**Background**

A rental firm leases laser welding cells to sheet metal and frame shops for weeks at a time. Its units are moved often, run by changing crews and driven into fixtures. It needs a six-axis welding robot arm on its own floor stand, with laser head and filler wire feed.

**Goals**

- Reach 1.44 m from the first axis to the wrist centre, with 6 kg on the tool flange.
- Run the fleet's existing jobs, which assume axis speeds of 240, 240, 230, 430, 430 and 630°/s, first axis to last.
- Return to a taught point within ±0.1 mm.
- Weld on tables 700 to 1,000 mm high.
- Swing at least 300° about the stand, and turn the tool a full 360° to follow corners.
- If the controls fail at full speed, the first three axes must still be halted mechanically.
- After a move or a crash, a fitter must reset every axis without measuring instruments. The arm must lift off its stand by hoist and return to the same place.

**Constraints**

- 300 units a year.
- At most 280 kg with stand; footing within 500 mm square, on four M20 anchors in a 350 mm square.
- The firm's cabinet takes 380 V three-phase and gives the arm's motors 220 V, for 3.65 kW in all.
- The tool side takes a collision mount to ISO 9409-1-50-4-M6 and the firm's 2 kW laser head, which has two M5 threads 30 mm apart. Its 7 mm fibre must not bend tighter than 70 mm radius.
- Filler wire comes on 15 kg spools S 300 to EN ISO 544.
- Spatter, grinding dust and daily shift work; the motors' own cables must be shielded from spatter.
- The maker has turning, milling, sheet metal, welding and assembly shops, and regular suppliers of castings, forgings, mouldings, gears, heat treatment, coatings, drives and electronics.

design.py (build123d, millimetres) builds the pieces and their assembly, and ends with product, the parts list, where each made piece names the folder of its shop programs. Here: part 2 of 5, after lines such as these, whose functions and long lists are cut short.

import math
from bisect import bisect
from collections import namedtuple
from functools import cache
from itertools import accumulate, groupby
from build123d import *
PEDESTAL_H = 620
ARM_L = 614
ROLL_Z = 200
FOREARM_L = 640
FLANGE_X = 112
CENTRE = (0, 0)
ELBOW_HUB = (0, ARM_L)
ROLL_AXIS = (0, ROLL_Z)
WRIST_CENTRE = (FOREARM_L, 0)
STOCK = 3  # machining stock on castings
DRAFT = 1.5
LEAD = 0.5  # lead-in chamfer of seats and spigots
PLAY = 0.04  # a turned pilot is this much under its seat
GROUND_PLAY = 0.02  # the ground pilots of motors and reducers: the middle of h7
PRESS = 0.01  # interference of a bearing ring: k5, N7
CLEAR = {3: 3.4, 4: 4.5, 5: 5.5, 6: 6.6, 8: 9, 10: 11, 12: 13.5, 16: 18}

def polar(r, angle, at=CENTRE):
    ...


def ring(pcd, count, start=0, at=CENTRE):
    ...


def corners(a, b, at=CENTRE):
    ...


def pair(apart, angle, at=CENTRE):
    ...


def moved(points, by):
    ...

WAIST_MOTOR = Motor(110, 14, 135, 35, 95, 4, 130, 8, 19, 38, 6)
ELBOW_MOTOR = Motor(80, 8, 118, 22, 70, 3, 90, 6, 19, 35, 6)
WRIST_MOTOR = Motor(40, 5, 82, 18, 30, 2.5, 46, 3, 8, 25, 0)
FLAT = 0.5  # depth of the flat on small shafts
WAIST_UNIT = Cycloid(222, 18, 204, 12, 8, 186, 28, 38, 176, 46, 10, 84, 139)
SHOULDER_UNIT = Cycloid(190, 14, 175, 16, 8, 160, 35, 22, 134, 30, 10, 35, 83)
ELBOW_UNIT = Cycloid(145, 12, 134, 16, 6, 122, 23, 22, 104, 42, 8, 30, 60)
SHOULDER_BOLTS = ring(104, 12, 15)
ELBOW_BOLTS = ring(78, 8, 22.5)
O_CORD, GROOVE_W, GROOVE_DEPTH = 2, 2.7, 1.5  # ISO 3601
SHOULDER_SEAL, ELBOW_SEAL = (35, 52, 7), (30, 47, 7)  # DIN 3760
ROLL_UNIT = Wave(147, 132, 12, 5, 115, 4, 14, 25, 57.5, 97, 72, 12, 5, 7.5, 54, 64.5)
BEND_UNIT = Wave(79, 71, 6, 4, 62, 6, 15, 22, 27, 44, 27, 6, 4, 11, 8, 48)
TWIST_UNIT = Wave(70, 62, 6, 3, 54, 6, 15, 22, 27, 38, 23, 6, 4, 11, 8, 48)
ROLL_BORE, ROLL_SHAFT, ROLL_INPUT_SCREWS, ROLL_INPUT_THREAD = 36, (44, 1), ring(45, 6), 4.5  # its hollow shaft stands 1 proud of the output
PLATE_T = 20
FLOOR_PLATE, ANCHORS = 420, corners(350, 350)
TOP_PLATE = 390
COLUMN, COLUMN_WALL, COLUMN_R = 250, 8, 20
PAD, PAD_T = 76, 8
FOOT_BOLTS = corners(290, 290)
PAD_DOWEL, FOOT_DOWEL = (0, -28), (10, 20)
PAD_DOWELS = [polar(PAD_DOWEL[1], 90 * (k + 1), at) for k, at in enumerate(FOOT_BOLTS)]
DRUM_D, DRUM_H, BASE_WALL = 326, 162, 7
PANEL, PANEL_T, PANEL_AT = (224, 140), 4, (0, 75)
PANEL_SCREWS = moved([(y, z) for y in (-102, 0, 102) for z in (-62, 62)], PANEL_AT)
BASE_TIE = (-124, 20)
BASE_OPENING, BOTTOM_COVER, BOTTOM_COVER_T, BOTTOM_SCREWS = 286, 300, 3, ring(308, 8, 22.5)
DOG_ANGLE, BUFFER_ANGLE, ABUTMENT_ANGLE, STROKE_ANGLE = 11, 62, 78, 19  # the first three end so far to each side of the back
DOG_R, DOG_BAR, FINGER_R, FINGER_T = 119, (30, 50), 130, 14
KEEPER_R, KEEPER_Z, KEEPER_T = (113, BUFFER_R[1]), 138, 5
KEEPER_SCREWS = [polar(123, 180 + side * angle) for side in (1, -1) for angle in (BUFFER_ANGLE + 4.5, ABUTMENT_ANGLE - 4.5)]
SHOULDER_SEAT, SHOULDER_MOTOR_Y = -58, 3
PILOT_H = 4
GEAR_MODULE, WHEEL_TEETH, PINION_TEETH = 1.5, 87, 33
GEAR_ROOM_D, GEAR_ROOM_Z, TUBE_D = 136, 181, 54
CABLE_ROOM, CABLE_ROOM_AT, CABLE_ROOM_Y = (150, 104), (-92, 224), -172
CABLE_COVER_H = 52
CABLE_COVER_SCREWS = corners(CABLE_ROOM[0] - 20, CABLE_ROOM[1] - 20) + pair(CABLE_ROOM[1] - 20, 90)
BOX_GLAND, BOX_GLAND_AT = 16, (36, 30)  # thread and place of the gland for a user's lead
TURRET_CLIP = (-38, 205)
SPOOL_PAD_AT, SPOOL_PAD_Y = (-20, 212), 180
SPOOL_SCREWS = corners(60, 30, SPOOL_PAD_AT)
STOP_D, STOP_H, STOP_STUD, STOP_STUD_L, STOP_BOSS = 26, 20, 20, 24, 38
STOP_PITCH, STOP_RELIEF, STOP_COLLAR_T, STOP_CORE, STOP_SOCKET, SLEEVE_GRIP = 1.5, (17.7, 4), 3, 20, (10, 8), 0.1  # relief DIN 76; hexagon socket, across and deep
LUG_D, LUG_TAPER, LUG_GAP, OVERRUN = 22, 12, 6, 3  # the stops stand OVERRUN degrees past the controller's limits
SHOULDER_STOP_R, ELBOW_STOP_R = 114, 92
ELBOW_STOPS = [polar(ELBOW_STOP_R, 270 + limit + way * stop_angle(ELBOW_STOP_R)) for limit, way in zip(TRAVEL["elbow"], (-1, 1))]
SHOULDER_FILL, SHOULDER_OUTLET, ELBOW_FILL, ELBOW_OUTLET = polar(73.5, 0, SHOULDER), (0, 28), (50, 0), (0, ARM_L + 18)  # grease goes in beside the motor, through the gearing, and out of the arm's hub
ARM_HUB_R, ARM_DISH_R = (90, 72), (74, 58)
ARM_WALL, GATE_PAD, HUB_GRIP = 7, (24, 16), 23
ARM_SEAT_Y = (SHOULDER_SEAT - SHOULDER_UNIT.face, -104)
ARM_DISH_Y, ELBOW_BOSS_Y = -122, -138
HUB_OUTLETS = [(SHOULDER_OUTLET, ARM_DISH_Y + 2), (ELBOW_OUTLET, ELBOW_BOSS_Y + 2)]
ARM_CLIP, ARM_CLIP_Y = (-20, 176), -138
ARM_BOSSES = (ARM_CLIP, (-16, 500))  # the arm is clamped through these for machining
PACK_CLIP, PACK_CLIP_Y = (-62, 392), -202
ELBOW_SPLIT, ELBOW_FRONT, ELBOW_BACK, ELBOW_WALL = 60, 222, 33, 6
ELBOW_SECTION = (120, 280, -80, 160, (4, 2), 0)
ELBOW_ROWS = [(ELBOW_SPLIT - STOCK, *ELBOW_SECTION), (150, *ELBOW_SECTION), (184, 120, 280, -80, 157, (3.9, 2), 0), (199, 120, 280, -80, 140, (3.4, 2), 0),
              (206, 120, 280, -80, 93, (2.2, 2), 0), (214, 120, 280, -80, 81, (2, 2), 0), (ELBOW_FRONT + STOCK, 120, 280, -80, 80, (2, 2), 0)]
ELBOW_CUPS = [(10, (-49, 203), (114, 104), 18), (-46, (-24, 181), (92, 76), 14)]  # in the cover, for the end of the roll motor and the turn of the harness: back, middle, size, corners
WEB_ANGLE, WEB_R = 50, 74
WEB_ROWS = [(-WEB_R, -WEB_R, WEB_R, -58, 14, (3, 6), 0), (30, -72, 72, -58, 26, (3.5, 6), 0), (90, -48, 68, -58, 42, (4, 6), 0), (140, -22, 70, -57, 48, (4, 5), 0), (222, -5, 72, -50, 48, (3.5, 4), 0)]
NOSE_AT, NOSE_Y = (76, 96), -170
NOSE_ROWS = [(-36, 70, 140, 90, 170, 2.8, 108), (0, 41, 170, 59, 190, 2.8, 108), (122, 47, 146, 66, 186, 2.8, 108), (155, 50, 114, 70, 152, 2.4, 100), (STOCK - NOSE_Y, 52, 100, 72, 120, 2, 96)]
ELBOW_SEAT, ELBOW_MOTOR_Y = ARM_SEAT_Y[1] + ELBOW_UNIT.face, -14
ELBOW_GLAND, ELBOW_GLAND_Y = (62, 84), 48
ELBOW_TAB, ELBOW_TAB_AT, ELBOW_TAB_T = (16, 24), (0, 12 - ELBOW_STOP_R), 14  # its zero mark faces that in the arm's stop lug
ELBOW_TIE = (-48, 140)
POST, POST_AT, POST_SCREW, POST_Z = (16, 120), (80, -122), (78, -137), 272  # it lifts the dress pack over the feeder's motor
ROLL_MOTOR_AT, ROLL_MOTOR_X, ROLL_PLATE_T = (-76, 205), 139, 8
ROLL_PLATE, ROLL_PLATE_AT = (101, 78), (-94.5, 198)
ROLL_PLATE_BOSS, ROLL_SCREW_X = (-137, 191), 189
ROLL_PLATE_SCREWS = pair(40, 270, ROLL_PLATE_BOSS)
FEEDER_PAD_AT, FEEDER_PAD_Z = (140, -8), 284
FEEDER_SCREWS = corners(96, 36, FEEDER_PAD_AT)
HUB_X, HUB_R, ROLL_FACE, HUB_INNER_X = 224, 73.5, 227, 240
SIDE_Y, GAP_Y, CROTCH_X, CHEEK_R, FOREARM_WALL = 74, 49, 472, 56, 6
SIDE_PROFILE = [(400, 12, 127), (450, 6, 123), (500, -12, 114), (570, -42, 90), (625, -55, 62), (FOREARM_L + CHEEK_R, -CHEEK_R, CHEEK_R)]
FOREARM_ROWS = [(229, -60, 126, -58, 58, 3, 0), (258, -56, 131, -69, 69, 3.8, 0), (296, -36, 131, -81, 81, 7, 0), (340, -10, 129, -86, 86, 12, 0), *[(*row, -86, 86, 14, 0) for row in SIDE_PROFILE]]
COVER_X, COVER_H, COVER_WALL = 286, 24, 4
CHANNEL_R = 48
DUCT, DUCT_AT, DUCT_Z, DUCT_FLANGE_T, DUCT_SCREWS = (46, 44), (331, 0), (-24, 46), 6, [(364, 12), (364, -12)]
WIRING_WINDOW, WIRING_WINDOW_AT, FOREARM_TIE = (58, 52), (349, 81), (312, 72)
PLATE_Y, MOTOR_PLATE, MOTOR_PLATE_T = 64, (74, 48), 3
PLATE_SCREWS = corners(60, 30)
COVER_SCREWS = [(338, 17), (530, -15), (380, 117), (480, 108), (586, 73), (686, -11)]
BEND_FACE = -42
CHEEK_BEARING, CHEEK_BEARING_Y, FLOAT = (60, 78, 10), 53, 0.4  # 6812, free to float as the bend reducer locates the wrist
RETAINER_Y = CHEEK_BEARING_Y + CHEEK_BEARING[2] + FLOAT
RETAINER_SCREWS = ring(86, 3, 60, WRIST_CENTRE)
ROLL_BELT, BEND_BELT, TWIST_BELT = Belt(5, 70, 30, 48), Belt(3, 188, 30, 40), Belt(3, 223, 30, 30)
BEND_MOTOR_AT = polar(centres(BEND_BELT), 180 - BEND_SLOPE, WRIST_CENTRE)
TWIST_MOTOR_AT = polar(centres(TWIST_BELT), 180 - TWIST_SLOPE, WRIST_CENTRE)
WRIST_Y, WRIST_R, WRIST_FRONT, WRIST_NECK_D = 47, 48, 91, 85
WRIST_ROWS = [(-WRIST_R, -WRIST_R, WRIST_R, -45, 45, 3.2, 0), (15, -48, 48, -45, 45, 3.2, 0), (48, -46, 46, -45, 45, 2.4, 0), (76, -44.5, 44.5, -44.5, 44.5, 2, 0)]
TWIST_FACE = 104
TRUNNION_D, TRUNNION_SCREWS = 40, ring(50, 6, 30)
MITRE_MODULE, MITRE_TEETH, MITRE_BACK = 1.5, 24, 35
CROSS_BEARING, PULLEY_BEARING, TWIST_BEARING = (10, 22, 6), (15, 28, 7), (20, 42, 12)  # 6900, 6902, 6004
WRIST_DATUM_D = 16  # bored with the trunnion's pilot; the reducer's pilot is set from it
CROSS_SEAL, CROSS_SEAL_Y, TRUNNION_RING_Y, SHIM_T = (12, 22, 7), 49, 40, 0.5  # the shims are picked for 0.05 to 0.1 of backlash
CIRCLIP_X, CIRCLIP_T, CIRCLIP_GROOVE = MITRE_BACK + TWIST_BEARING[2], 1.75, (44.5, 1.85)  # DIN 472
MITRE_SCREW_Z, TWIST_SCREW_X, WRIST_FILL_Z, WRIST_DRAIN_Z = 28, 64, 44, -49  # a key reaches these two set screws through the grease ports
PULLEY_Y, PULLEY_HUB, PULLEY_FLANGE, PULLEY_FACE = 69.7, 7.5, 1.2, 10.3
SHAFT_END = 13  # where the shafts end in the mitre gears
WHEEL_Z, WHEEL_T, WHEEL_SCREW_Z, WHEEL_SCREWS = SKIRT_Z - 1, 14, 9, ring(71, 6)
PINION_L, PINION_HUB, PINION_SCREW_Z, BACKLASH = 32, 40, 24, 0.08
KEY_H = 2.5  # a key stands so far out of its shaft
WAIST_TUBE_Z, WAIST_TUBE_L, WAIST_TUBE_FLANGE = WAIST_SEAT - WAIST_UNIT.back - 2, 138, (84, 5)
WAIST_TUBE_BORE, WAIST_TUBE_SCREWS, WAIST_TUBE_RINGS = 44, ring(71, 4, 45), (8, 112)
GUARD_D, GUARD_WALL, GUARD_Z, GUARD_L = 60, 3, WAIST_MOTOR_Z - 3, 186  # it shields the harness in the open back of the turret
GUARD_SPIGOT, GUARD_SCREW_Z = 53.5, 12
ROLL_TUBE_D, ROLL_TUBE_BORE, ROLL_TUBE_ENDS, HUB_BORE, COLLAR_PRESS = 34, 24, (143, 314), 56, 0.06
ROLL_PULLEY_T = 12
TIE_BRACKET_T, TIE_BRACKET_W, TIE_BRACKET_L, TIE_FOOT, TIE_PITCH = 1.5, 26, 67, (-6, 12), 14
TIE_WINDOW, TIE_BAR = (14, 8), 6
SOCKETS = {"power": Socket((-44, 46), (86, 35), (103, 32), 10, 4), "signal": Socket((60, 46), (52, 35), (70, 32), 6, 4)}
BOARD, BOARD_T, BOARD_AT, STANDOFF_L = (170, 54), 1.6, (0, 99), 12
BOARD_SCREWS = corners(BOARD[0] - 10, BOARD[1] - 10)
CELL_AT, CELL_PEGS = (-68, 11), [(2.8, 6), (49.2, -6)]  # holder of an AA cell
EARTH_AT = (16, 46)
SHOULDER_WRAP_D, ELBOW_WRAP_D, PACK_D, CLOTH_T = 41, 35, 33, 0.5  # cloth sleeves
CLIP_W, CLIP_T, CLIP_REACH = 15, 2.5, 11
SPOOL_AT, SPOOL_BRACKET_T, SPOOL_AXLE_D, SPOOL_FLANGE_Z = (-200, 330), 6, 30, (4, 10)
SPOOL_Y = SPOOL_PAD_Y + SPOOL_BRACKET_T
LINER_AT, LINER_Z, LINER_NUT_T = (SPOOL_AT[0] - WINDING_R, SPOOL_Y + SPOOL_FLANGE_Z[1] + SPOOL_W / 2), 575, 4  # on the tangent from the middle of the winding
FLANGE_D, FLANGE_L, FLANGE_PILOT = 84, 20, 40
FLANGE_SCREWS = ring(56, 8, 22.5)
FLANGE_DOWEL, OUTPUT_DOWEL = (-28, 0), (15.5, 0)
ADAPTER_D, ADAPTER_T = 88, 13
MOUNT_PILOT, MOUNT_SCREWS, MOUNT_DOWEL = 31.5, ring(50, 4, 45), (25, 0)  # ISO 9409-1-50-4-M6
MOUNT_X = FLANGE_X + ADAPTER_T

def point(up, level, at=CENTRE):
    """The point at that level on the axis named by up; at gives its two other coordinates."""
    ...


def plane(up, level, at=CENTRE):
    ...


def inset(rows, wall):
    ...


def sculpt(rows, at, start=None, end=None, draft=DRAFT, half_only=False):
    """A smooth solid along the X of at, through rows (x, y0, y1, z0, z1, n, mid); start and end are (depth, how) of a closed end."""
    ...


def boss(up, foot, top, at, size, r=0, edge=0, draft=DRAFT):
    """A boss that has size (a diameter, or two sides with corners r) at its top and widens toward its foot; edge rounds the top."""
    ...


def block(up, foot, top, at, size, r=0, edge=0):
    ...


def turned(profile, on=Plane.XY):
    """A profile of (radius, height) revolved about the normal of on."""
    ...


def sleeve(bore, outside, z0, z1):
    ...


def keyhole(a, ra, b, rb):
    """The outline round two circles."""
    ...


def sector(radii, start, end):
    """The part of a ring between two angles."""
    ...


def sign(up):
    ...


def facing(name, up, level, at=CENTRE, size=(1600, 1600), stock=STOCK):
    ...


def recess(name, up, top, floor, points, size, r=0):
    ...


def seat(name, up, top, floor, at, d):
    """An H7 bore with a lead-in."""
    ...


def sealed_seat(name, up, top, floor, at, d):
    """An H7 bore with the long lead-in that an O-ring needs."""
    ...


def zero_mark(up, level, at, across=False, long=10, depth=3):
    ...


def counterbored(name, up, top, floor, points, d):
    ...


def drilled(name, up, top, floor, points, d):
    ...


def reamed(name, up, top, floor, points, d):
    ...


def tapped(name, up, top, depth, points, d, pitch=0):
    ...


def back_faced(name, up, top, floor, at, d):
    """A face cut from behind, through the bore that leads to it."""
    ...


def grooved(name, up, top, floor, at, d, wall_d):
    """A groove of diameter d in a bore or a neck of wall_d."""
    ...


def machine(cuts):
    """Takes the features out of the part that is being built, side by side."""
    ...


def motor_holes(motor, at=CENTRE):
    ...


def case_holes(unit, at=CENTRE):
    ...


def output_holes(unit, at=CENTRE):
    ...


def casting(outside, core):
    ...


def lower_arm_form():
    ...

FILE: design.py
LOWER_ARM_CUTS = [
    recess("shoulder hub face", "+Y", ARM_SEAT_Y[0] + PILOT_H + STOCK + 1, ARM_SEAT_Y[0] + PILOT_H, [CENTRE], 2 * ARM_HUB_R[0] - 8),
    recess("elbow hub face", "+Y", ARM_SEAT_Y[1] + PILOT_H + STOCK + 1, ARM_SEAT_Y[1] + PILOT_H, [ELBOW_HUB], 2 * ARM_HUB_R[1] - 8),
    seat("shoulder pilot", "+Y", ARM_SEAT_Y[0] + PILOT_H, ARM_SEAT_Y[0], CENTRE, SHOULDER_UNIT.carrier + PLAY - GROUND_PLAY),  # milled, so it gets the wider play
    seat("elbow pilot", "+Y", ARM_SEAT_Y[1] + PILOT_H, ARM_SEAT_Y[1], ELBOW_HUB, ELBOW_UNIT.carrier),
    recess("shoulder grease room", "+Y", ARM_SEAT_Y[0], ARM_DISH_Y + 10, [CENTRE], 76),
    recess("elbow grease room", "+Y", ARM_SEAT_Y[1], ELBOW_BOSS_Y + 10, [ELBOW_HUB], 54),
    drilled("shoulder screws", "+Y", ARM_SEAT_Y[0], ARM_DISH_Y - 1, SHOULDER_BOLTS, CLEAR[10]),
    drilled("elbow screws", "+Y", ARM_SEAT_Y[1], ELBOW_BOSS_Y - 1, moved(ELBOW_BOLTS, ELBOW_HUB), CLEAR[8]),
    zero_mark("+Y", SHOULDER_SEAT - LUG_GAP, (0, SHOULDER_STOP_R), across=True, long=LUG_D + 8),
    zero_mark("+Y", ELBOW_SEAT - LUG_GAP, (0, ARM_L - ELBOW_STOP_R), across=True, long=LUG_D + 8),
    counterbored("shoulder screw heads", "-Y", ARM_DISH_Y - 1, ARM_SEAT_Y[0] - HUB_GRIP, SHOULDER_BOLTS, 21),
    counterbored("elbow screw heads", "-Y", ELBOW_BOSS_Y - 1, ARM_SEAT_Y[1] - HUB_GRIP, moved(ELBOW_BOLTS, ELBOW_HUB), 17),
    *[counterbored("grease plug seat", "-Y", y - 3, y, [at], 16) for at, y in HUB_OUTLETS],
    *[tapped("grease outlet", "-Y", y, 11, [at], 10, 1) for at, y in HUB_OUTLETS],
    counterbored("boss faces", "-Y", ARM_CLIP_Y - 3, ARM_CLIP_Y, ARM_BOSSES, 20),
    tapped("harness clip screw", "-Y", ARM_CLIP_Y, 12, [ARM_CLIP], 6),
    drilled("clamping holes", "-Y", ARM_CLIP_Y, -98, ARM_BOSSES, 5),
    tapped("dress pack clip screw", "-Y", PACK_CLIP_Y, 14, [PACK_CLIP], 6)]


def make_lower_arm():
    with BuildPart() as arm:
        add(casting(*lower_arm_form()))
        machine(LOWER_ARM_CUTS)
    return arm.part


WEB = Plane((0, 0, 0), x_dir=point("+Y", 0, polar(1, WEB_ANGLE)), z_dir=(0, 1, 0))
NOSE = Plane((0, 0, 0), x_dir=(0, -1, 0), z_dir=(0, 0, 1))
ELBOW_COVER_SCREWS = [polar(70, a, ROLL_AXIS) for a in (-45, 45)] + [(-50, 266), (-20, 134), (-128, 259), (-128, 141)]
ROLL_SEAT = ROLL_FACE - ROLL_UNIT.seat


@cache
def elbow_housing_form():
    with BuildPart() as outside:
        add(sculpt(ELBOW_ROWS, Plane.XZ))
        add(sculpt(WEB_ROWS, WEB, (WEB_R, "barrel")))
        add(sculpt(NOSE_ROWS, NOSE, draft=0))
        add(turned([(0, ELBOW_SEAT - STOCK), (74, ELBOW_SEAT - STOCK), (75.5, 0), (73, 10), (66, 16), (0, 16)], plane("+Y", 0)))
        for at in ELBOW_STOPS:
            extrude(plane("-Y", 0) * keyhole(CENTRE, 40, at, STOP_BOSS / 2), amount=STOCK - ELBOW_SEAT, dir=(0, -1, 0), taper=DRAFT)
        add(block("+Z", ROLL_Z + 60, FEEDER_PAD_Z + STOCK, FEEDER_PAD_AT, (116, 56), 10))
        add(boss("-Y", 0, ELBOW_SEAT - STOCK, ELBOW_TAB_AT, ELBOW_TAB, 4))
        add(boss("+Y", 10, ELBOW_GLAND_Y + 2, ELBOW_GLAND, 30))
        add(boss("-Y", 0, POST_SCREW[1] - 8, (POST_AT[0] - 1, POST_Z - 9), (26, 22), 5))
    with BuildPart() as core:
        room = [(ELBOW_SPLIT - 30, *ELBOW_SECTION), (120, *ELBOW_SECTION), (184, *ELBOW_SECTION)]
        add(sculpt(inset(room, ELBOW_WALL), Plane.XZ, end=(10, "flat")))
        add(sculpt(inset([(82, *WEB_ROWS[2][1:]), WEB_ROWS[3], (200, -9, 71, -52, 48, (3.6, 4.2), 0)], ELBOW_WALL + 1), WEB, (8, "flat"), (20, "flat")))
        add(block("-Y", 0, NOSE_Y + 22, NOSE_AT, 38, edge=5))
        add(block("-Y", 0, NOSE_Y - 25, NOSE_AT, 24))
        add(block("-Y", 24, -120, (NOSE_AT[0] + 26, NOSE_AT[1] + 20), (68, 70), 24, 8))
        add(block("+X", 170, ELBOW_FRONT + 30, ROLL_AXIS, ROLL_UNIT.body - 2 * STOCK))
        add(block("+X", ROLL_SEAT + STOCK, ELBOW_FRONT + 30, ROLL_AXIS, ROLL_UNIT.od + 2 - 2 * STOCK))
        add(block("-X", 200, ROLL_MOTOR_X + ROLL_PLATE_T - 2, moved([ROLL_PLATE_BOSS], (-12, 0))[0], (40, 58), 6), mode=Mode.SUBTRACT)
        for at in ELBOW_COVER_SCREWS:
            add(block("+X", ELBOW_SPLIT - STOCK, ELBOW_SPLIT + 20, at, 15, edge=4), mode=Mode.SUBTRACT)
        add(block("+X", ELBOW_SPLIT - STOCK, ELBOW_SPLIT + 15, moved([ELBOW_TIE], (0, -5))[0], (TIE_BRACKET_W + 2, 26), 5), mode=Mode.SUBTRACT)
        add(block("-Y", -80, POST_SCREW[1] - 14, (POST_AT[0] - 1, POST_Z - 9), (24, 22), 5), mode=Mode.SUBTRACT)
        for at in ELBOW_STOPS:
            add(block("+Y", ELBOW_SEAT - STOCK, ELBOW_SEAT + STOP_STUD_L + 19, at, STOP_BOSS - 2, edge=5), mode=Mode.SUBTRACT)
        for at in FEEDER_SCREWS:
            add(block("-Z", FEEDER_PAD_Z, FEEDER_PAD_Z - 20, at, 16, edge=3), mode=Mode.SUBTRACT)
        add(block("-Y", ELBOW_SEAT + ELBOW_UNIT.back + 1, ELBOW_SEAT - 25, CENTRE, ELBOW_UNIT.body - 2 * STOCK))
        add(block("+Y", ELBOW_SEAT, 30, CENTRE, 32))
        add(block("+Y", ELBOW_MOTOR_Y + STOCK, 60, CENTRE, 112))
    return outside.part, core.part


ELBOW_HOUSING_CUTS = [
    facing("nose", "-Y", NOSE_Y),
    tapped("conduit fitting", "-Y", NOSE_Y, 16, [NOSE_AT], 32, 1.5),
    recess("elbow face", "-Y", ELBOW_SEAT - STOCK - 1, ELBOW_SEAT, [CENTRE], 152),
    recess("stop seats and zero tab", "-Y", ELBOW_SEAT - STOCK - 1, ELBOW_SEAT, [*ELBOW_STOPS, ELBOW_TAB_AT], STOP_BOSS + 2),
    sealed_seat("elbow reducer pilot", "-Y", ELBOW_SEAT, ELBOW_SEAT + ELBOW_UNIT.back + 4, CENTRE, ELBOW_UNIT.body),
    seat("seal seat", "-Y", ELBOW_SEAT + ELBOW_UNIT.back + 4, ELBOW_SEAT + ELBOW_UNIT.back + 12, CENTRE, ELBOW_SEAL[1]),
    seat("input gear passage", "-Y", ELBOW_SEAT + ELBOW_UNIT.back + 12, ELBOW_MOTOR_Y + STOCK + 1, CENTRE, 38),
    tapped("elbow reducer screws", "-Y", ELBOW_SEAT, 15, case_holes(ELBOW_UNIT), ELBOW_UNIT.screw),
    tapped("elbow stops", "-Y", ELBOW_SEAT, STOP_STUD_L + 3, ELBOW_STOPS, STOP_STUD, STOP_PITCH),
    zero_mark("-Y", ELBOW_SEAT, (0, 5 - ELBOW_STOP_R), across=True, long=18),
    recess("back of the zero tab", "+Y", 1, ELBOW_SEAT + ELBOW_TAB_T, [(0, -WEB_R - 16)], (40, 28), 9.5),
    recess("elbow motor face", "+Y", 45, ELBOW_MOTOR_Y, [CENTRE], 118),
    seat("elbow motor pilot", "+Y", ELBOW_MOTOR_Y, ELBOW_MOTOR_Y - 4, CENTRE, ELBOW_MOTOR.pilot),
    tapped("elbow motor screws", "+Y", ELBOW_MOTOR_Y, 14, motor_holes(ELBOW_MOTOR), ELBOW_MOTOR.screw),
    tapped("elbow grease inlet", "+Y", ELBOW_MOTOR_Y, 23, [ELBOW_FILL], 10, 1),
    counterbored("gland seat", "+Y", ELBOW_GLAND_Y + 3, ELBOW_GLAND_Y, [ELBOW_GLAND], 32),
    tapped("gland", "+Y", ELBOW_GLAND_Y, 20, [ELBOW_GLAND], 20, 1.5),
    facing("front", "+X", ELBOW_FRONT),
    recess("roll reducer face", "+X", ELBOW_FRONT, ROLL_SEAT, [ROLL_AXIS], ROLL_UNIT.od + 1),
    zero_mark("+X", ELBOW_FRONT, (HUB_R + 2, ROLL_Z)),
    seat("roll reducer pilot", "+X", ROLL_SEAT, 182, ROLL_AXIS, ROLL_UNIT.body),
    tapped("roll reducer screws", "+X", ROLL_SEAT, 11, case_holes(ROLL_UNIT, ROLL_AXIS), ROLL_UNIT.screw),
    recess("motor plate screw heads", "+X", 206, ROLL_SCREW_X, ROLL_PLATE_SCREWS, 15),
    drilled("motor plate screws", "+X", ROLL_SCREW_X, ROLL_MOTOR_X + ROLL_PLATE_T - 3, ROLL_PLATE_SCREWS, 7.5),
    facing("feeder pad", "+Z", FEEDER_PAD_Z),
    tapped("feeder screws", "+Z", FEEDER_PAD_Z, 13, FEEDER_SCREWS, 6),
    recess("post pad", "+Z", POST_Z + 5, POST_Z, moved([POST_AT], (-1, -8)), (32, 42), 9.5),
    tapped("post", "+Z", POST_Z, 12, [POST_AT], 6),
    tapped("spare earth screw", "+Z", POST_Z, 10, [POST_SCREW], 4),
    recess("cover face", "-X", 36, ELBOW_SPLIT, [(-40, ROLL_Z + 2)], (256, 165), 11),
    tapped("cover screws", "-X", ELBOW_SPLIT, 11, ELBOW_COVER_SCREWS, 4),
    recess("motor plate seat", "-X", ROLL_MOTOR_X, ROLL_MOTOR_X + ROLL_PLATE_T, [(-134, ROLL_PLATE_AT[1])], (24, ROLL_PLATE[1] + 8), 10.5),
    tapped("tie bracket screws", "-X", ELBOW_SPLIT, 9, pair(TIE_PITCH, 0, ELBOW_TIE), 4)]


def make_elbow_housing():
    with BuildPart() as housing:
        add(casting(*elbow_housing_form()))
        machine(ELBOW_HOUSING_CUTS)
    return housing.part


def side_rows(inward, y0, y1, n, mid):
    """The outline of the forearm's side covers, drawn in by inward."""
    rows = [(COVER_X + inward, 6, 126), *SIDE_PROFILE[:-1], (FOREARM_L + CHEEK_R - inward, -CHEEK_R, CHEEK_R)]
    return [(x, z0 + inward, z1 - inward, y0, y1, n, mid) for x, z0, z1 in rows]


DUCT_SEAT, DUCT_SEAT_AT = (80, 54), (344, 0)


@cache
def forearm_form():
    back, side = FOREARM_ROWS[0][0] + 0.6, SIDE_Y + STOCK
    with BuildPart() as outside:
        add(sculpt(FOREARM_ROWS, Plane.XZ, (14, "flat"), (CHEEK_R, "barrel")))
        with BuildSketch():
            Polygon((back, 0), (back + 2, -side), (2 * FOREARM_L, -side), (2 * FOREARM_L, side), (back + 2, side), align=None)
        extrude(amount=200, both=True, mode=Mode.INTERSECT)
        add(turned([(0, HUB_X - STOCK), (HUB_R, HUB_X - STOCK), (HUB_R, HUB_X + 10), (HUB_R - 4, HUB_X + 22), (50, HUB_X + 52), (0, HUB_X + 52)], plane("+X", 0)))
        for up in ("+Y", "-Y"):  # tie lugs on the crown
            add(boss(up, 0, sign(up) * (SIDE_Y - 1), (487, 115), 14, edge=3))
    with BuildPart() as belt_room:
        add(sculpt(side_rows(8, GAP_Y + FOREARM_WALL, 95, 10, 76), Plane.XZ, (50, "barrel"), (CHEEK_R - 8, "barrel"), draft=0))
        for at in COVER_SCREWS:
            add(block("-Y", -GAP_Y, -100, at, 12), mode=Mode.SUBTRACT)
        add(block("-Y", -GAP_Y, -PLATE_Y - 2, WRIST_CENTRE, 2 * CHEEK_R - 8), mode=Mode.SUBTRACT)
        add(block("-Y", -GAP_Y, -PLATE_Y - 2, (370, 92), (200, 96), 10), mode=Mode.SUBTRACT)
    with BuildPart() as core:
        add(belt_room.part)
        add(mirror(belt_room.part, Plane.XZ, mode=Mode.PRIVATE))
        add(block("+Z", -110, 160, (CROTCH_X + 150, 0), (300, 2 * GAP_Y), 30))  # between the cheeks
        add(block("-X", CROTCH_X + 40, HUB_INNER_X + 2, CENTRE, 2 * CHANNEL_R, edge=3))  # way to the hub's screws
        add(block("-X", CROTCH_X - FOREARM_WALL, 300, (0, 84.5), (114, 61), 10, 8))  # motor room
        add(block("+Z", CHANNEL_R + FOREARM_WALL, 120, (284, 0), (72, 96), 24, 14))  # room for the slack of the motors' leads
        add(block("+Z", DUCT_Z[1] - STOCK, CHANNEL_R + 2, DUCT_SEAT_AT, (DUCT_SEAT[0] - 2, DUCT_SEAT[1])), mode=Mode.SUBTRACT)
        add(block("+Z", 0, 60, DUCT_AT, (DUCT[0] - 14, DUCT[1] - 14), 8))
        for up, at in (("-Y", BEND_MOTOR_AT), ("+Y", TWIST_MOTOR_AT)):
            add(block(up, 0, sign(up) * 80, moved([at], (0, 5))[0], (40, 48), 5))
        add(block("+Y", -80, 80, WRIST_CENTRE, BEND_UNIT.body - 2 * STOCK))
    return outside.part, core.part


def motor_bay(up, at):
    side = sign(up)
    return [facing("cover face", up, side * SIDE_Y),
            tapped("cover screws", up, side * SIDE_Y, 10, COVER_SCREWS, 4),
            recess("motor plate seat", up, side * SIDE_Y, side * PLATE_Y, [at], (MOTOR_PLATE[0] + 8, MOTOR_PLATE[1] + 4), 7.5),
            recess("motor window", up, side * SIDE_Y, side * 52, moved([at], (0, 5)), (48, 54), 5.5),
            tapped("motor plate screws", up, side * PLATE_Y, 9, moved(PLATE_SCREWS, at), 4)]


FOREARM_CUTS = [
    *motor_bay("-Y", BEND_MOTOR_AT),
    recess("wiring window", "-Y", -SIDE_Y, -46, [WIRING_WINDOW_AT], WIRING_WINDOW, 5.5),
    recess("tie bracket seat", "-Y", -SIDE_Y, -PLATE_Y, moved([FOREARM_TIE], (3, 0)), (26, TIE_BRACKET_W + 6), 5.5),
    tapped("tie bracket screws", "-Y", -PLATE_Y, 9, pair(TIE_PITCH, 90, FOREARM_TIE), 4),
    recess("bend reducer face", "-Y", -SIDE_Y, BEND_FACE - BEND_UNIT.flange, [WRIST_CENTRE], BEND_UNIT.od + 1),
    seat("bend reducer pilot", "-Y", BEND_FACE - BEND_UNIT.flange, 1 - GAP_Y, WRIST_CENTRE, BEND_UNIT.body),
    tapped("bend reducer screws", "-Y", BEND_FACE - BEND_UNIT.flange, 10, case_holes(BEND_UNIT, WRIST_CENTRE), BEND_UNIT.screw),
    *motor_bay("+Y", TWIST_MOTOR_AT),
    counterbored("retainer seats", "+Y", SIDE_Y, RETAINER_Y, RETAINER_SCREWS, 13),
    tapped("retainer screws", "+Y", RETAINER_Y, 9, RETAINER_SCREWS, 4),
    seat("cheek bearing seat", "+Y", SIDE_Y, CHEEK_BEARING_Y - FLOAT, WRIST_CENTRE, CHEEK_BEARING[1]),
    recess("trunnion passage", "+Y", CHEEK_BEARING_Y - FLOAT, GAP_Y - 1, [WRIST_CENTRE], CHEEK_BEARING[1] - 5),
    facing("hub", "-X", HUB_X),
    seat("roll pilot", "-X", HUB_X, ROLL_FACE, CENTRE, ROLL_UNIT.out),
    seat("guide tube seat", "-X", ROLL_FACE, HUB_INNER_X + 3, CENTRE, HUB_BORE),
    zero_mark("-X", HUB_X, (HUB_R, 0)),
    drilled("roll screws", "-X", ROLL_FACE, HUB_INNER_X + 3, output_holes(ROLL_UNIT), CLEAR[5]),
    back_faced("roll screw seats", "-X", HUB_INNER_X, HUB_INNER_X + 6, CENTRE, 2 * CHANNEL_R - 1),
    recess("duct seat", "-Z", DUCT_Z[1] - 8, DUCT_Z[1], [DUCT_SEAT_AT], DUCT_SEAT, 9.5),
    tapped("duct screws", "-Z", DUCT_Z[1], 10, DUCT_SCREWS, 4),
    zero_mark("-Z", -CHEEK_R + 2, (FOREARM_L, GAP_Y + 3), across=True)]


def make_forearm():
    with BuildPart() as forearm:
        add(casting(*forearm_form()))
        machine(FOREARM_CUTS)
    return forearm.part


@cache
def wrist_housing_form():
    with BuildPart() as outside:
        add(sculpt(WRIST_ROWS, Plane.XZ, (WRIST_R, "barrel")))
        add(block("+X", 60, WRIST_FRONT + 2, CENTRE, WRIST_NECK_D))
        for up in ("+Y", "-Y"):
            add(boss(up, 0, sign(up) * (WRIST_Y + 2), CENTRE, 68))
        add(boss("-Z", -30, WRIST_DRAIN_Z - 2, (TWIST_SCREW_X, 0), 22, draft=8))
    with BuildPart() as core:
        add(block("+Y", -30, WRIST_Y + 25, CENTRE, TRUNNION_D - 5))
        add(block("+X", 0, WRIST_FRONT + 25, CENTRE, TRUNNION_D - 4))
        add(turned([(0, -29), (26, -29), (38, -17), (38, 14), (24, 28), (0, 28)], plane("+Y", 0)))  # gear room
    return outside.part, core.part

TWIST_RING_X = TWIST_FACE - TWIST_UNIT.back - GROOVE_DEPTH
WRIST_HOUSING_CUTS = [
    facing("trunnion face", "+Y", WRIST_Y, stock=2),
    sealed_seat("trunnion pilot", "+Y", WRIST_Y, 26, CENTRE, TRUNNION_D),
    recess("screw seats", "+Y", -28, BEND_FACE + 9, [CENTRE], TRUNNION_D - 3),
    seat("datum bore", "+Y", BEND_FACE + 9, -WRIST_Y - 3, CENTRE, WRIST_DATUM_D),
    tapped("trunnion screws", "+Y", WRIST_Y, 9, TRUNNION_SCREWS, 4),
    zero_mark("+Y", WRIST_Y - 2, (CHEEK_R, 0), long=16),
    facing("bend face", "-Y", -WRIST_Y, stock=2),
    seat("bend pilot", "-Y", -WRIST_Y, BEND_FACE, CENTRE, BEND_UNIT.out),
    drilled("bend screws", "-Y", BEND_FACE, BEND_FACE + 10, output_holes(BEND_UNIT), CLEAR[4]),
    facing("front", "+X", WRIST_FRONT, stock=2),
    recess("twist reducer face", "+X", WRIST_FRONT, TWIST_FACE - TWIST_UNIT.seat, [CENTRE], TWIST_UNIT.od + 1),
    seat("twist reducer pilot", "+X", TWIST_FACE - TWIST_UNIT.seat, TWIST_RING_X, CENTRE, TWIST_UNIT.body),
    seat("bearing seat", "+X", TWIST_RING_X, MITRE_BACK, CENTRE, TWIST_BEARING[1]),
    grooved("circlip groove", "+X", CIRCLIP_X + CIRCLIP_GROOVE[1], CIRCLIP_X, CENTRE, CIRCLIP_GROOVE[0], TWIST_BEARING[1]),
    recess("gear passage", "+X", MITRE_BACK, 24, [CENTRE], TWIST_BEARING[1] - 3),
    tapped("twist reducer screws", "+X", TWIST_FACE - TWIST_UNIT.seat, 9, case_holes(TWIST_UNIT), TWIST_UNIT.screw),
    recess("notches of the neck", "+X", WRIST_FRONT, WRIST_FRONT - 6, ring(WRIST_NECK_D + 5, 12, 15), 10),
    grooved("seam of the neck", "+X", WRIST_FRONT - 6, WRIST_FRONT - 6 - CIRCLIP_GROOVE[1], CENTRE, WRIST_NECK_D - 2, WRIST_NECK_D),
    zero_mark("+X", WRIST_FRONT, (WRIST_NECK_D / 2 + 1, 0)),
    counterbored("fill plug seat", "+Z", WRIST_R + 1, WRIST_FILL_Z, [(MITRE_SCREW_Z, 0)], 16),
    tapped("fill port", "+Z", WRIST_FILL_Z, 27, [(MITRE_SCREW_Z, 0)], 10, 1),
    counterbored("drain plug seat", "-Z", WRIST_DRAIN_Z - 3, WRIST_DRAIN_Z, [(TWIST_SCREW_X, 0)], 24),
    tapped("drain port", "-Z", WRIST_DRAIN_Z, 31, [(TWIST_SCREW_X, 0)], 10, 1)]


def make_wrist_housing():
    with BuildPart() as housing:
        add(casting(*wrist_housing_form()))
        machine(WRIST_HOUSING_CUTS)
    return housing.part


@cache
def forearm_cover_form():
    with BuildPart() as outside:
        add(sculpt(side_rows(2.5, 0, SIDE_Y + COVER_H, 4, SIDE_Y - 2), Plane.XZ, (58, "barrel"), (CHEEK_R - 2.5, "barrel"), draft=2, half_only=True))
    with BuildPart() as core:
        add(sculpt(side_rows(2.5 + COVER_WALL, 0, SIDE_Y + COVER_H - COVER_WALL, 4, SIDE_Y - 3), Plane.XZ, (54, "barrel"), (CHEEK_R - 6.5, "barrel"), draft=2, half_only=True))
        for at in COVER_SCREWS:
            add(boss("+Y", -SIDE_Y - COVER_H, 4 - SIDE_Y, at, 12, draft=2), mode=Mode.SUBTRACT)
    return outside.part, core.part


def cover_cuts(up, level, top, seat_level, points, screw):
    """A cover is faced at level, and its screws are sunk from top to seat_level."""
    back = ("-" if sign(up) > 0 else "+") + up[1]
    return [facing("joint face", back, level, stock=2),
            drilled("screw holes", back, level, seat_level + sign(up), points, CLEAR[screw]),
            counterbored("screw heads", up, top, seat_level, points, 2 * screw)]


def side_cover_cuts(up):
    level, top, seat_level = (sign(up) * y for y in (SIDE_Y, SIDE_Y + COVER_H, SIDE_Y + 8))
    return [*cover_cuts(up, level, top, seat_level, COVER_SCREWS, 4)[:2],
            recess("screw notches", up, top, seat_level, moved(COVER_SCREWS[:2], (0, -5)) + moved(COVER_SCREWS[2:5], (0, 5)), (8.4, 18.4), 4),
            recess("front screw notch", up, top, seat_level, moved(COVER_SCREWS[5:], (5, 0)), (18.4, 8.4), 4)]


RIGHT_COVER_CUTS, LEFT_COVER_CUTS = side_cover_cuts("-Y"), side_cover_cuts("+Y")


def make_right_cover():
    with BuildPart() as cover:
        add(casting(*forearm_cover_form()))
        machine(RIGHT_COVER_CUTS)
    return cover.part


def make_left_cover():
    with BuildPart() as cover:
        mirror(casting(*forearm_cover_form()), Plane.XZ)
        machine(LEFT_COVER_CUTS)
    return cover.part


@cache
def elbow_cover_form():
    rows = [*inset([(ELBOW_BACK, *ELBOW_SECTION)], 0.5), (ELBOW_SPLIT + 2, *ELBOW_SECTION)]
    room = inset([(ELBOW_BACK + COVER_WALL, *rows[0][1:]), (ELBOW_SPLIT + 3, *ELBOW_SECTION)], COVER_WALL)
    with BuildPart() as outside:
        add(sculpt(rows, Plane.XZ, (21, "flat")))
        for back, at, size, r in ELBOW_CUPS:
            add(boss("-X", ELBOW_BACK + 10, back, at, size, r, 9, draft=1))
    with BuildPart() as core:
        add(sculpt(room, Plane.XZ, (17, "flat")))
        for back, at, size, r in ELBOW_CUPS:
            add(boss("-X", ELBOW_SPLIT - 5, back + COVER_WALL, at, tuple(side - 2 * COVER_WALL for side in size), r - COVER_WALL, 5, draft=1))
        for at in ELBOW_COVER_SCREWS:
            add(boss("+X", ELBOW_BACK, ELBOW_SPLIT + 4, at, 14, draft=2), mode=Mode.SUBTRACT)
    return outside.part, core.part


ELBOW_COVER_SEAT = ELBOW_SPLIT - 12
ELBOW_COVER_CUTS = [*cover_cuts("-X", ELBOW_SPLIT, ELBOW_BACK, ELBOW_COVER_SEAT, ELBOW_COVER_SCREWS, 4)[:2],
                    counterbored("screw heads", "-X", ELBOW_BACK, ELBOW_COVER_SEAT, ELBOW_COVER_SCREWS, 10)]


def make_elbow_cover():
    with BuildPart() as cover:
        add(casting(*elbow_cover_form()))
        machine(ELBOW_COVER_CUTS)
    return cover.part


@cache
def cable_cover_form():
    with BuildPart() as outside:
        add(boss("-Y", 2, -CABLE_COVER_H, CENTRE, (CABLE_ROOM[0] - 2.5, CABLE_ROOM[1] - 2.5), 9, 4))
    with BuildPart() as core:
        add(boss("-Y", 3, COVER_WALL - CABLE_COVER_H, CENTRE, (CABLE_ROOM[0] - 11, CABLE_ROOM[1] - 11), 6, 3))
        r = SHOULDER_WRAP_D / 2
        height = TURRET_CLIP[1] + CLIP_REACH + r - CABLE_ROOM_AT[1]
        arch = plane("+X", CABLE_ROOM[0] / 2 - 12) * keyhole((-r - CLIP_T, height), r + 1, (10, height), r + 2)  # it closes round the wrap of the harness
        add(extrude(arch, amount=32, dir=(1, 0, 0), mode=Mode.PRIVATE).split(plane("-Y", 3)))
        for at in corners(CABLE_ROOM[0] - 17, CABLE_ROOM[1] - 17) + pair(CABLE_ROOM[1] - 17, 90):
            add(boss("+Y", -CABLE_COVER_H, 4, at, 14), mode=Mode.SUBTRACT)
    return outside.part, core.part


CABLE_COVER_SEAT = 1 - CABLE_COVER_H
CABLE_COVER_CUTS = [*cover_cuts("-Y", 0, -CABLE_COVER_H, CABLE_COVER_SEAT, CABLE_COVER_SCREWS, 5), tapped("gland", "-Y", -CABLE_COVER_H, COVER_WALL + 3, [BOX_GLAND_AT], BOX_GLAND, 1.5)]


def make_cable_cover():
    with BuildPart() as cover:
        add(casting(*cable_cover_form()))
        machine(CABLE_COVER_CUTS)
    return cover.part


@cache
def harness_duct_form():
    """It takes the harness from the roll guide tube up into the motor room."""
    bottom, top = DUCT_Z
    with BuildPart() as outside:
        add(boss("-Z", top + 2, bottom, DUCT_AT, DUCT, 6, 4))
        add(boss("-Z", top + 2, top - DUCT_FLANGE_T - 1, (DUCT_SCREWS[0][0] - 8, 0), (32, DUCT[1] - 4), 6))
    with BuildPart() as core:
        add(boss("-Z", top + 3, bottom + COVER_WALL, DUCT_AT, (DUCT[0] - 2 * COVER_WALL, DUCT[1] - 2 * COVER_WALL), 3, 2))
    return outside.part, core.part


DUCT_BACK = DUCT_AT[0] - DUCT[0] / 2
HARNESS_DUCT_CUTS = [*cover_cuts("-Z", DUCT_Z[1], DUCT_Z[1] - DUCT_FLANGE_T - 2, DUCT_Z[1] - DUCT_FLANGE_T, DUCT_SCREWS, 4),
                     recess("guide tube bore", "-X", DUCT_BACK - 3, DUCT_BACK + COVER_WALL + 4, [CENTRE], ROLL_TUBE_D + 0.4)]


def make_harness_duct():
    with BuildPart() as duct:
        add(casting(*harness_duct_form()))
        machine(HARNESS_DUCT_CUTS)
    return duct.part


def finished(blank, cuts):
    with BuildPart() as part:
        add(blank)
        machine(cuts)
    return part.part


# Pieces of plate and sheet. Each *_flat gives what the laser cuts


def plate(flat, thickness, on=Plane.XY):
    with BuildPart() as part:
        extrude(on * flat, amount=thickness, dir=on.z_dir)
    return part.part


def holed_flat(size, r, *holes):
    """A rounded rectangle less holes: (diameter, places)."""
    with BuildSketch() as flat:
        RectangleRounded(*size, r)
        for d, places in holes:
            with Locations(*places):
                Circle(d / 2, mode=Mode.SUBTRACT)
    return flat.sketch


def floor_plate_flat():
    return holed_flat((FLOOR_PLATE, FLOOR_PLATE), 20, (22, ANCHORS), (160, [CENTRE]))


def make_floor_plate():
    return plate(floor_plate_flat(), PLATE_T)


COLUMN_L = PEDESTAL_H - 2 * PLATE_T - PAD_T


def make_column():
    with BuildPart() as column:
        with BuildSketch():
            RectangleRounded(COLUMN, COLUMN, COLUMN_R)
            RectangleRounded(COLUMN - 2 * COLUMN_WALL, COLUMN - 2 * COLUMN_WALL, COLUMN_R - COLUMN_WALL, mode=Mode.SUBTRACT)
        extrude(amount=COLUMN_L)
    return column.part


def top_plate_flat():
    return holed_flat((TOP_PLATE, TOP_PLATE), 6, (160, [CENTRE]))


TOP_PLATE_CUTS = [tapped("foot screws", "+Z", PLATE_T, PLATE_T + 4.5, FOOT_BOLTS, 16), drilled("room for the reamer", "+Z", PLATE_T, -1, PAD_DOWELS, FOOT_DOWEL[0] + 2)]


def make_top_plate():
    return finished(plate(top_plate_flat(), PLATE_T), TOP_PLATE_CUTS)


def foot_pad_flat():
    return holed_flat((PAD, PAD), 4, (CLEAR[16], [CENTRE]))


FOOT_PAD_CUTS = [reamed("dowel", "+Z", PAD_T, -1, [PAD_DOWEL], FOOT_DOWEL[0])]


def make_foot_pad():
    return finished(plate(foot_pad_flat(), PAD_T), FOOT_PAD_CUTS)


def bottom_cover_flat():
    with BuildSketch() as flat:
        RegularPolygon(BOTTOM_COVER / 2, 8, major_radius=False, rotation=22.5)
        fillet(flat.vertices(), 20)
        with Locations(*BOTTOM_SCREWS):
            Circle(CLEAR[4] / 2, mode=Mode.SUBTRACT)
    return flat.sketch


BOTTOM_COVER_CUTS = [tapped("tie bracket screws", "+Z", BOTTOM_COVER_T, BOTTOM_COVER_T + 2, pair(TIE_PITCH, 0, BASE_TIE), 4)]


def make_bottom_cover():
    return finished(plate(bottom_cover_flat(), BOTTOM_COVER_T), BOTTOM_COVER_CUTS)


def stop_keeper_flat():
    with BuildSketch() as flat:
        add(sector(KEEPER_R, 180 - ABUTMENT_ANGLE, 180 + ABUTMENT_ANGLE))
        add(sector((FINGER_R - 1, DRUM_D / 2), 180 - DOG_ANGLE - STROKE_ANGLE - 1, 180 + DOG_ANGLE + STROKE_ANGLE + 1), mode=Mode.SUBTRACT)
        fillet(flat.vertices(), 3)
        with Locations(*KEEPER_SCREWS):
            Circle(CLEAR[6] / 2, mode=Mode.SUBTRACT)
    return flat.sketch


def make_stop_keeper():
    return plate(stop_keeper_flat(), KEEPER_T)


def connector_plate_flat():
    with BuildSketch() as flat:
        with Locations(PANEL_AT):
            RectangleRounded(*PANEL, 6)
        for s in SOCKETS.values():
            with Locations(s.at):
                RectangleRounded(*s.cutout, 2, mode=Mode.SUBTRACT)
        with Locations(*PANEL_SCREWS):
            Circle(CLEAR[4] / 2, mode=Mode.SUBTRACT)
        with Locations(*moved(BOARD_SCREWS, BOARD_AT)):
            Circle(CLEAR[3] / 2, mode=Mode.SUBTRACT)
    return flat.sketch


SOCKET_HOLES = [p for s in SOCKETS.values() for p in corners(*s.screws, s.at)]
CONNECTOR_PLATE_CUTS = [tapped("socket and earth screws", "+Z", PANEL_T, PANEL_T + 2, [*SOCKET_HOLES, EARTH_AT], 4)]


def make_connector_plate():
    return finished(plate(connector_plate_flat(), PANEL_T), CONNECTOR_PLATE_CUTS)


def battery_board_flat():
    return holed_flat(BOARD, 3, (3.2, BOARD_SCREWS), (2.6, moved(CELL_PEGS, CELL_AT)))


def make_battery_board():
    return plate(battery_board_flat(), BOARD_T)


def wrist_motor_plate_flat():
    with BuildSketch() as flat:
        RectangleRounded(*MOTOR_PLATE, 7)
        Circle(WRIST_MOTOR.pilot / 2 + 0.15, mode=Mode.SUBTRACT)
        with Locations(*PLATE_SCREWS):  # the belt is tightened along these
            SlotOverall(8, CLEAR[4], mode=Mode.SUBTRACT)
    return flat.sketch


WRIST_MOTOR_PLATE_CUTS = [tapped("motor screws", "+Z", MOTOR_PLATE_T, MOTOR_PLATE_T + 2, motor_holes(WRIST_MOTOR), WRIST_MOTOR.screw)]


def make_wrist_motor_plate():
    return finished(plate(wrist_motor_plate_flat(), MOTOR_PLATE_T), WRIST_MOTOR_PLATE_CUTS)


TIE_HOLES, TIE_WINDOW_Z = pair(TIE_PITCH, 90), TIE_BRACKET_L - TIE_BAR - TIE_WINDOW[1] / 2


def make_tie_bracket():
    t, (heel, toe) = TIE_BRACKET_T, TIE_FOOT
    with BuildPart() as bracket:
        with BuildSketch(Plane.XZ) as side:
            Polygon((heel, 0), (toe, 0), (toe, TIE_BRACKET_L), (toe - t, TIE_BRACKET_L), (toe - t, t), (heel, t), align=None)
            fillet(side.vertices().sort_by_distance((toe, 0, 0))[0], 2 * t)
            fillet(side.vertices().sort_by_distance((toe - t, t, 0))[0], t)
        extrude(amount=TIE_BRACKET_W / 2, both=True)
        machine([recess("window", "+X", toe, toe - t, [(0, TIE_WINDOW_Z)], TIE_WINDOW, 1), drilled("screw holes", "+Z", t, -1, TIE_HOLES, CLEAR[4])])
    return bracket.part


LINER_TAB, LINER_TAB_X, LINER_HOLE = (80, 80), LINER_AT[0], 12.5
SPOOL_BRACKET = [(LINER_TAB_X - LINER_TAB[0] / 2, LINER_Z - SPOOL_BRACKET_T), (LINER_TAB_X - LINER_TAB[0] / 2, 500), (-240, 290), (-70, 184), (24, 184), (24, 240), (-150, 370),
                 (LINER_TAB_X + LINER_TAB[0] / 2, 500), (LINER_TAB_X + LINER_TAB[0] / 2, LINER_Z - SPOOL_BRACKET_T)]


def spool_bracket_side():
    with BuildSketch() as side:
        Polygon(*SPOOL_BRACKET, align=None)
        fillet(side.vertices().sort_by(Axis.Y)[:-2], 10)
        with Locations(*SPOOL_SCREWS):
            Circle(CLEAR[8] / 2, mode=Mode.SUBTRACT)
        with Locations(SPOOL_AT):
            Circle(CLEAR[12] / 2, mode=Mode.SUBTRACT)
    return side.sketch


def make_spool_bracket():
    t = SPOOL_BRACKET_T
    with BuildPart() as bracket:
        extrude(Plane.XZ.offset(-SPOOL_PAD_Y) * spool_bracket_side(), amount=t, dir=(0, 1, 0))
        with BuildSketch(Plane.YZ.offset(LINER_TAB_X)):
            with Locations((SPOOL_Y + t, LINER_Z - t)):
                Circle(2 * t)
                Circle(t, mode=Mode.SUBTRACT)
                Rectangle(2 * t, 2 * t, align=(Align.MAX, Align.MIN), mode=Mode.INTERSECT)
            with Locations((SPOOL_Y + t, LINER_Z)):
                Rectangle(LINER_TAB[1], t, align=Align.MIN)
        extrude(amount=LINER_TAB[0] / 2, both=True)
        machine([drilled("liner fitting", "+Z", LINER_Z + t, LINER_Z - 1, [LINER_AT], LINER_HOLE)])
    return bracket.part


# Turned pieces: (diameter, from, to) along z, outside and inside
Turning = namedtuple("Turning", "outside inside")


def contour(steps, way):
    """The (radius, z) corners of those steps, with a lead-in on each edge that stands out and a cone where two stand apart; way is 1 outside, -1 in a bore."""
    points = []
    for k, (d, z0, z1) in enumerate(steps):
        for z, other, along in ((z0, k - 1, 1), (z1, k + 1, -1)):
            edge = not 0 <= other < len(steps) or (way * (d - steps[other][0]) > 3.5 * LEAD and z in steps[other][1:] and steps[other][2] - steps[other][1] > 2.9)
            points += [(d / 2 - way * LEAD, z), (d / 2, z + along * LEAD)][::along] if edge else [(d / 2, z)]
    return points


def revolved(turning):
    outside = contour(turning.outside, 1)
    return turned([*outside, *(contour(turning.inside, -1)[::-1] or [(0, outside[-1][1]), (0, outside[0][1])])])


def ring_groove(d, z):
    return sleeve(d - 2 * GROOVE_DEPTH, d + 2, z - GROOVE_W / 2, z + GROOVE_W / 2)


WAIST_TUBE = Turning([(WAIST_TUBE_FLANGE[0], -WAIST_TUBE_FLANGE[1], 0), (TUBE_D - PLAY, 0, GUARD_Z - WAIST_TUBE_Z - 1), (GUARD_SPIGOT, GUARD_Z - WAIST_TUBE_Z, WAIST_TUBE_L)],
                     [(WAIST_TUBE_BORE + 1, -WAIST_TUBE_FLANGE[1], 70), (WAIST_TUBE_BORE, 70, WAIST_TUBE_L)])
WAIST_TUBE_CUTS = [drilled("screw holes", "-Z", -WAIST_TUBE_FLANGE[1], 1, WAIST_TUBE_SCREWS, CLEAR[4])]


def make_waist_guide_tube():
    with BuildPart() as tube:
        add(revolved(WAIST_TUBE))
        for z in WAIST_TUBE_RINGS:
            add(ring_groove(TUBE_D, z), mode=Mode.SUBTRACT)
        machine(WAIST_TUBE_CUTS)
    return tube.part


HARNESS_GUARD_CUTS = [tapped("set screw", "+X", GUARD_D / 2, GUARD_WALL + 2, [(0, GUARD_SCREW_Z)], 4)]


def make_harness_guard():
    return finished(sleeve(GUARD_D - 2 * GUARD_WALL, GUARD_D, 0, GUARD_L), HARNESS_GUARD_CUTS)


ROLL_TUBE = Turning([(ROLL_TUBE_D, ROLL_TUBE_ENDS[0], ROLL_FACE + 2), (HUB_BORE + COLLAR_PRESS, ROLL_FACE + 2, HUB_INNER_X), (HUB_BORE + 3, HUB_INNER_X, HUB_INNER_X + 3),
                     (ROLL_TUBE_D, HUB_INNER_X + 3, ROLL_TUBE_ENDS[1])], [(ROLL_TUBE_BORE, *ROLL_TUBE_ENDS)])


def make_roll_guide_tube():
    return revolved(ROLL_TUBE)


def tooth_gaps(teeth):
    """What the hob takes from a blank: involute flanks of 20 degrees, with a tooth on +x."""
    pitch, slant = GEAR_MODULE * teeth / 2, math.radians(20)
    base, root, tip = pitch * math.cos(slant), pitch - 1.25 * GEAR_MODULE, pitch + 1.2 * GEAR_MODULE

    def flank(r, side):
        roll = math.acos(min(base / r, 1))
        half = (math.pi * GEAR_MODULE + 2 * BACKLASH) / 4 / pitch - math.tan(slant) + slant + math.tan(roll) - roll
        return polar(r, side * math.degrees(half))

    with BuildSketch() as gap:
        with BuildLine():
            for side in (1, -1):
                ThreePointArc(*[flank(r, side) for r in (root, pitch, tip)])
            for r in (root, tip):
                Line(flank(r, 1), flank(r, -1))
        make_face()
    return Sketch([Rot(0, 0, 360 * (k + 0.5) / teeth) * gap.sketch.face() for k in range(teeth)])


WAIST_WHEEL = Turning([(GEAR_MODULE * (WHEEL_TEETH + 2), 0, WHEEL_T)], [(WAIST_UNIT.hub, 0, PILOT_H), (TUBE_D + 4, PILOT_H, WHEEL_T)])
WAIST_WHEEL_CUTS = [drilled("screw holes", "+Z", WHEEL_T, PILOT_H - 1, WHEEL_SCREWS, CLEAR[5]), counterbored("screw heads", "+Z", WHEEL_T, WHEEL_SCREW_Z, WHEEL_SCREWS, 9.5)]


def make_waist_wheel():
    with BuildPart() as wheel:
        add(revolved(WAIST_WHEEL))
        extrude(tooth_gaps(WHEEL_TEETH), amount=WHEEL_T, dir=(0, 0, 1), mode=Mode.SUBTRACT)
        machine(WAIST_WHEEL_CUTS)
    return wheel.part


WAIST_PINION = Turning([(GEAR_MODULE * (PINION_TEETH + 2), 0, WHEEL_T + 1), (PINION_HUB, WHEEL_T + 1, PINION_L)], [(WAIST_MOTOR.shaft, 0, PINION_L)])
WAIST_PINION_CUTS = [tapped("set screw", "+X", PINION_HUB / 2, 12, [(0, PINION_SCREW_Z)], 5)]
PINION_KEYWAY = WAIST_MOTOR.shaft / 2 + KEY_H + 0.3  # DIN 6885


def make_waist_pinion():
    with BuildPart() as pinion:
        add(revolved(WAIST_PINION))
        extrude(tooth_gaps(PINION_TEETH), amount=WHEEL_T + 1, dir=(0, 0, 1), mode=Mode.SUBTRACT)
        Box(PINION_KEYWAY, WAIST_MOTOR.key, PINION_L, align=(Align.MIN, Align.CENTER, Align.MIN), mode=Mode.SUBTRACT)
        machine(WAIST_PINION_CUTS)
    return pinion.part


HTD = {3: (0.381, 0.8, 1.28, 2), 5: (0.572, 1.17, 2.2, 3.3)}  # pitch line over the pulley, back over the pitch line, groove depth and width; ISO 13050


def pulley_d(pitch, teeth):
    return teeth * pitch / math.pi - 2 * HTD[pitch][0]


def pulley_grooves(pitch, teeth):
    _, _, deep, wide = HTD[pitch]
    with BuildSketch() as grooves:
        with PolarLocations(pulley_d(pitch, teeth) / 2 - deep + wide, teeth):
            SlotOverall(2 * wide, wide)
    return grooves.sketch


ROLL_PULLEY = Turning([(pulley_d(ROLL_BELT.pitch, ROLL_BELT.large), -ROLL_PULLEY_T, 0), (82, 0, 3)], [(ROLL_BORE, -ROLL_PULLEY_T, 0), (ROLL_UNIT.shaft, 0, 3)])
ROLL_PULLEY_CUTS = [drilled("screw holes", "-Z", -ROLL_PULLEY_T, 1, ROLL_INPUT_SCREWS, CLEAR[4])]


def make_roll_pulley():
    with BuildPart() as pulley:
        add(revolved(ROLL_PULLEY))
        extrude(pulley_grooves(ROLL_BELT.pitch, ROLL_BELT.large), amount=-ROLL_PULLEY_T, mode=Mode.SUBTRACT)
        machine(ROLL_PULLEY_CUTS)
    return pulley.part


TRUNNION_END = CHEEK_BEARING_Y + CHEEK_BEARING[2] + 2
PULLEY_BEARING_Y = TRUNNION_END - PULLEY_BEARING[2]
TRUNNION = Turning([(TRUNNION_D - PLAY, MITRE_BACK, WRIST_Y), (CHEEK_BEARING[0] + 4, WRIST_Y, CHEEK_BEARING_Y), (CHEEK_BEARING[0] + PRESS, CHEEK_BEARING_Y, TRUNNION_END)],
                   [(CROSS_BEARING[1] - PRESS, MITRE_BACK, MITRE_BACK + CROSS_BEARING[2]), (16, MITRE_BACK + CROSS_BEARING[2], CROSS_SEAL_Y), (CROSS_SEAL[1], CROSS_SEAL_Y, PULLEY_BEARING_Y),
                    (PULLEY_BEARING[1], PULLEY_BEARING_Y, TRUNNION_END)])
TRUNNION_CUTS = [drilled("screw holes", "+Z", TRUNNION_END, WRIST_Y - 1, TRUNNION_SCREWS, CLEAR[4])]


def make_trunnion():
    with BuildPart() as trunnion:
        add(revolved(TRUNNION))
        add(ring_groove(TRUNNION_D, TRUNNION_RING_Y), mode=Mode.SUBTRACT)
        machine(TRUNNION_CUTS)
    return trunnion.part


def shaft_flat(name, d, z):
    return recess(name, "+X", d / 2 + 0.5, d / 2 - FLAT, [(0, z)], (12, 6), 2)


# The cross shaft grows in steps, so that nothing is pressed over another seat: a sliding fit for the gear, the 6900, a cone up to the seal's hardened track, the 6902
SEAL_TRACK = (CROSS_SEAL[0], CROSS_SEAL_Y - 3, PULLEY_BEARING_Y - 1)
CROSS_SHAFT = Turning([(CROSS_BEARING[0] - PRESS, SHAFT_END, MITRE_BACK), (CROSS_BEARING[0] + PRESS, MITRE_BACK, SEAL_TRACK[1] - 3), SEAL_TRACK, (PULLEY_BEARING[0] + PRESS, SEAL_TRACK[2], TRUNNION_END),
                       (PULLEY_BEARING[0] + 3, TRUNNION_END, PULLEY_Y), (WRIST_MOTOR.shaft, PULLEY_Y, PULLEY_Y + 20)], [])
CROSS_SHAFT_CUTS = [shaft_flat("flat for the gear", CROSS_BEARING[0], MITRE_SCREW_Z), shaft_flat("flat for the pulley", WRIST_MOTOR.shaft, PULLEY_Y + PULLEY_HUB / 2)]


def make_cross_shaft():
    return finished(revolved(CROSS_SHAFT), CROSS_SHAFT_CUTS)


TWIST_END = TWIST_FACE - TWIST_UNIT.back - 2
TWIST_SHAFT = Turning([(CROSS_BEARING[0], SHAFT_END, MITRE_BACK), (TWIST_BEARING[0] + PRESS, MITRE_BACK, CIRCLIP_X), (24, CIRCLIP_X, TWIST_END)], [])
TWIST_SOCKET = [drilled("socket", "+Z", TWIST_END, TWIST_END - 21, [CENTRE], TWIST_UNIT.shaft - 0.2), reamed("socket", "+Z", TWIST_END, TWIST_END - 20, [CENTRE], TWIST_UNIT.shaft)]
TWIST_SHAFT_CUTS = [shaft_flat("flat for the gear", CROSS_BEARING[0], MITRE_SCREW_Z), tapped("set screw", "+X", 12, 10.5, [(0, TWIST_SCREW_X)], 4)]


def make_twist_shaft():
    return finished(revolved(TWIST_SHAFT), TWIST_SOCKET + TWIST_SHAFT_CUTS)


TOOL_FLANGE = Turning([(FLANGE_D, FLANGE_X - FLANGE_L, FLANGE_X)],
                      [(TWIST_UNIT.od, FLANGE_X - FLANGE_L, TWIST_FACE - PILOT_H), (TWIST_UNIT.out, TWIST_FACE - PILOT_H, TWIST_FACE), (14, TWIST_FACE, FLANGE_X - PILOT_H), (FLANGE_PILOT, FLANGE_X - PILOT_H, FLANGE_X)])
TOOL_FLANGE_CUTS = [drilled("reducer screws", "+Z", FLANGE_X - PILOT_H, TWIST_FACE - 1, output_holes(TWIST_UNIT), CLEAR[4]), tapped("tool screws", "+Z", FLANGE_X, 14, FLANGE_SCREWS, 4),
                    reamed("reducer dowel", "+Z", FLANGE_X - PILOT_H, TWIST_FACE - 1, [OUTPUT_DOWEL], 3), reamed("tool dowel", "+Z", FLANGE_X, TWIST_FACE - PILOT_H - 1, [FLANGE_DOWEL], 4),
                    zero_mark("-Z", FLANGE_X - FLANGE_L, (FLANGE_D / 2 + 1, 0))]


def make_tool_flange():
    return finished(revolved(TOOL_FLANGE), TOOL_FLANGE_CUTS)


ADAPTER = Turning([(FLANGE_PILOT - PLAY, FLANGE_X - 3, FLANGE_X), (ADAPTER_D, FLANGE_X, MOUNT_X)], [(MOUNT_PILOT, FLANGE_X - 3, MOUNT_X)])
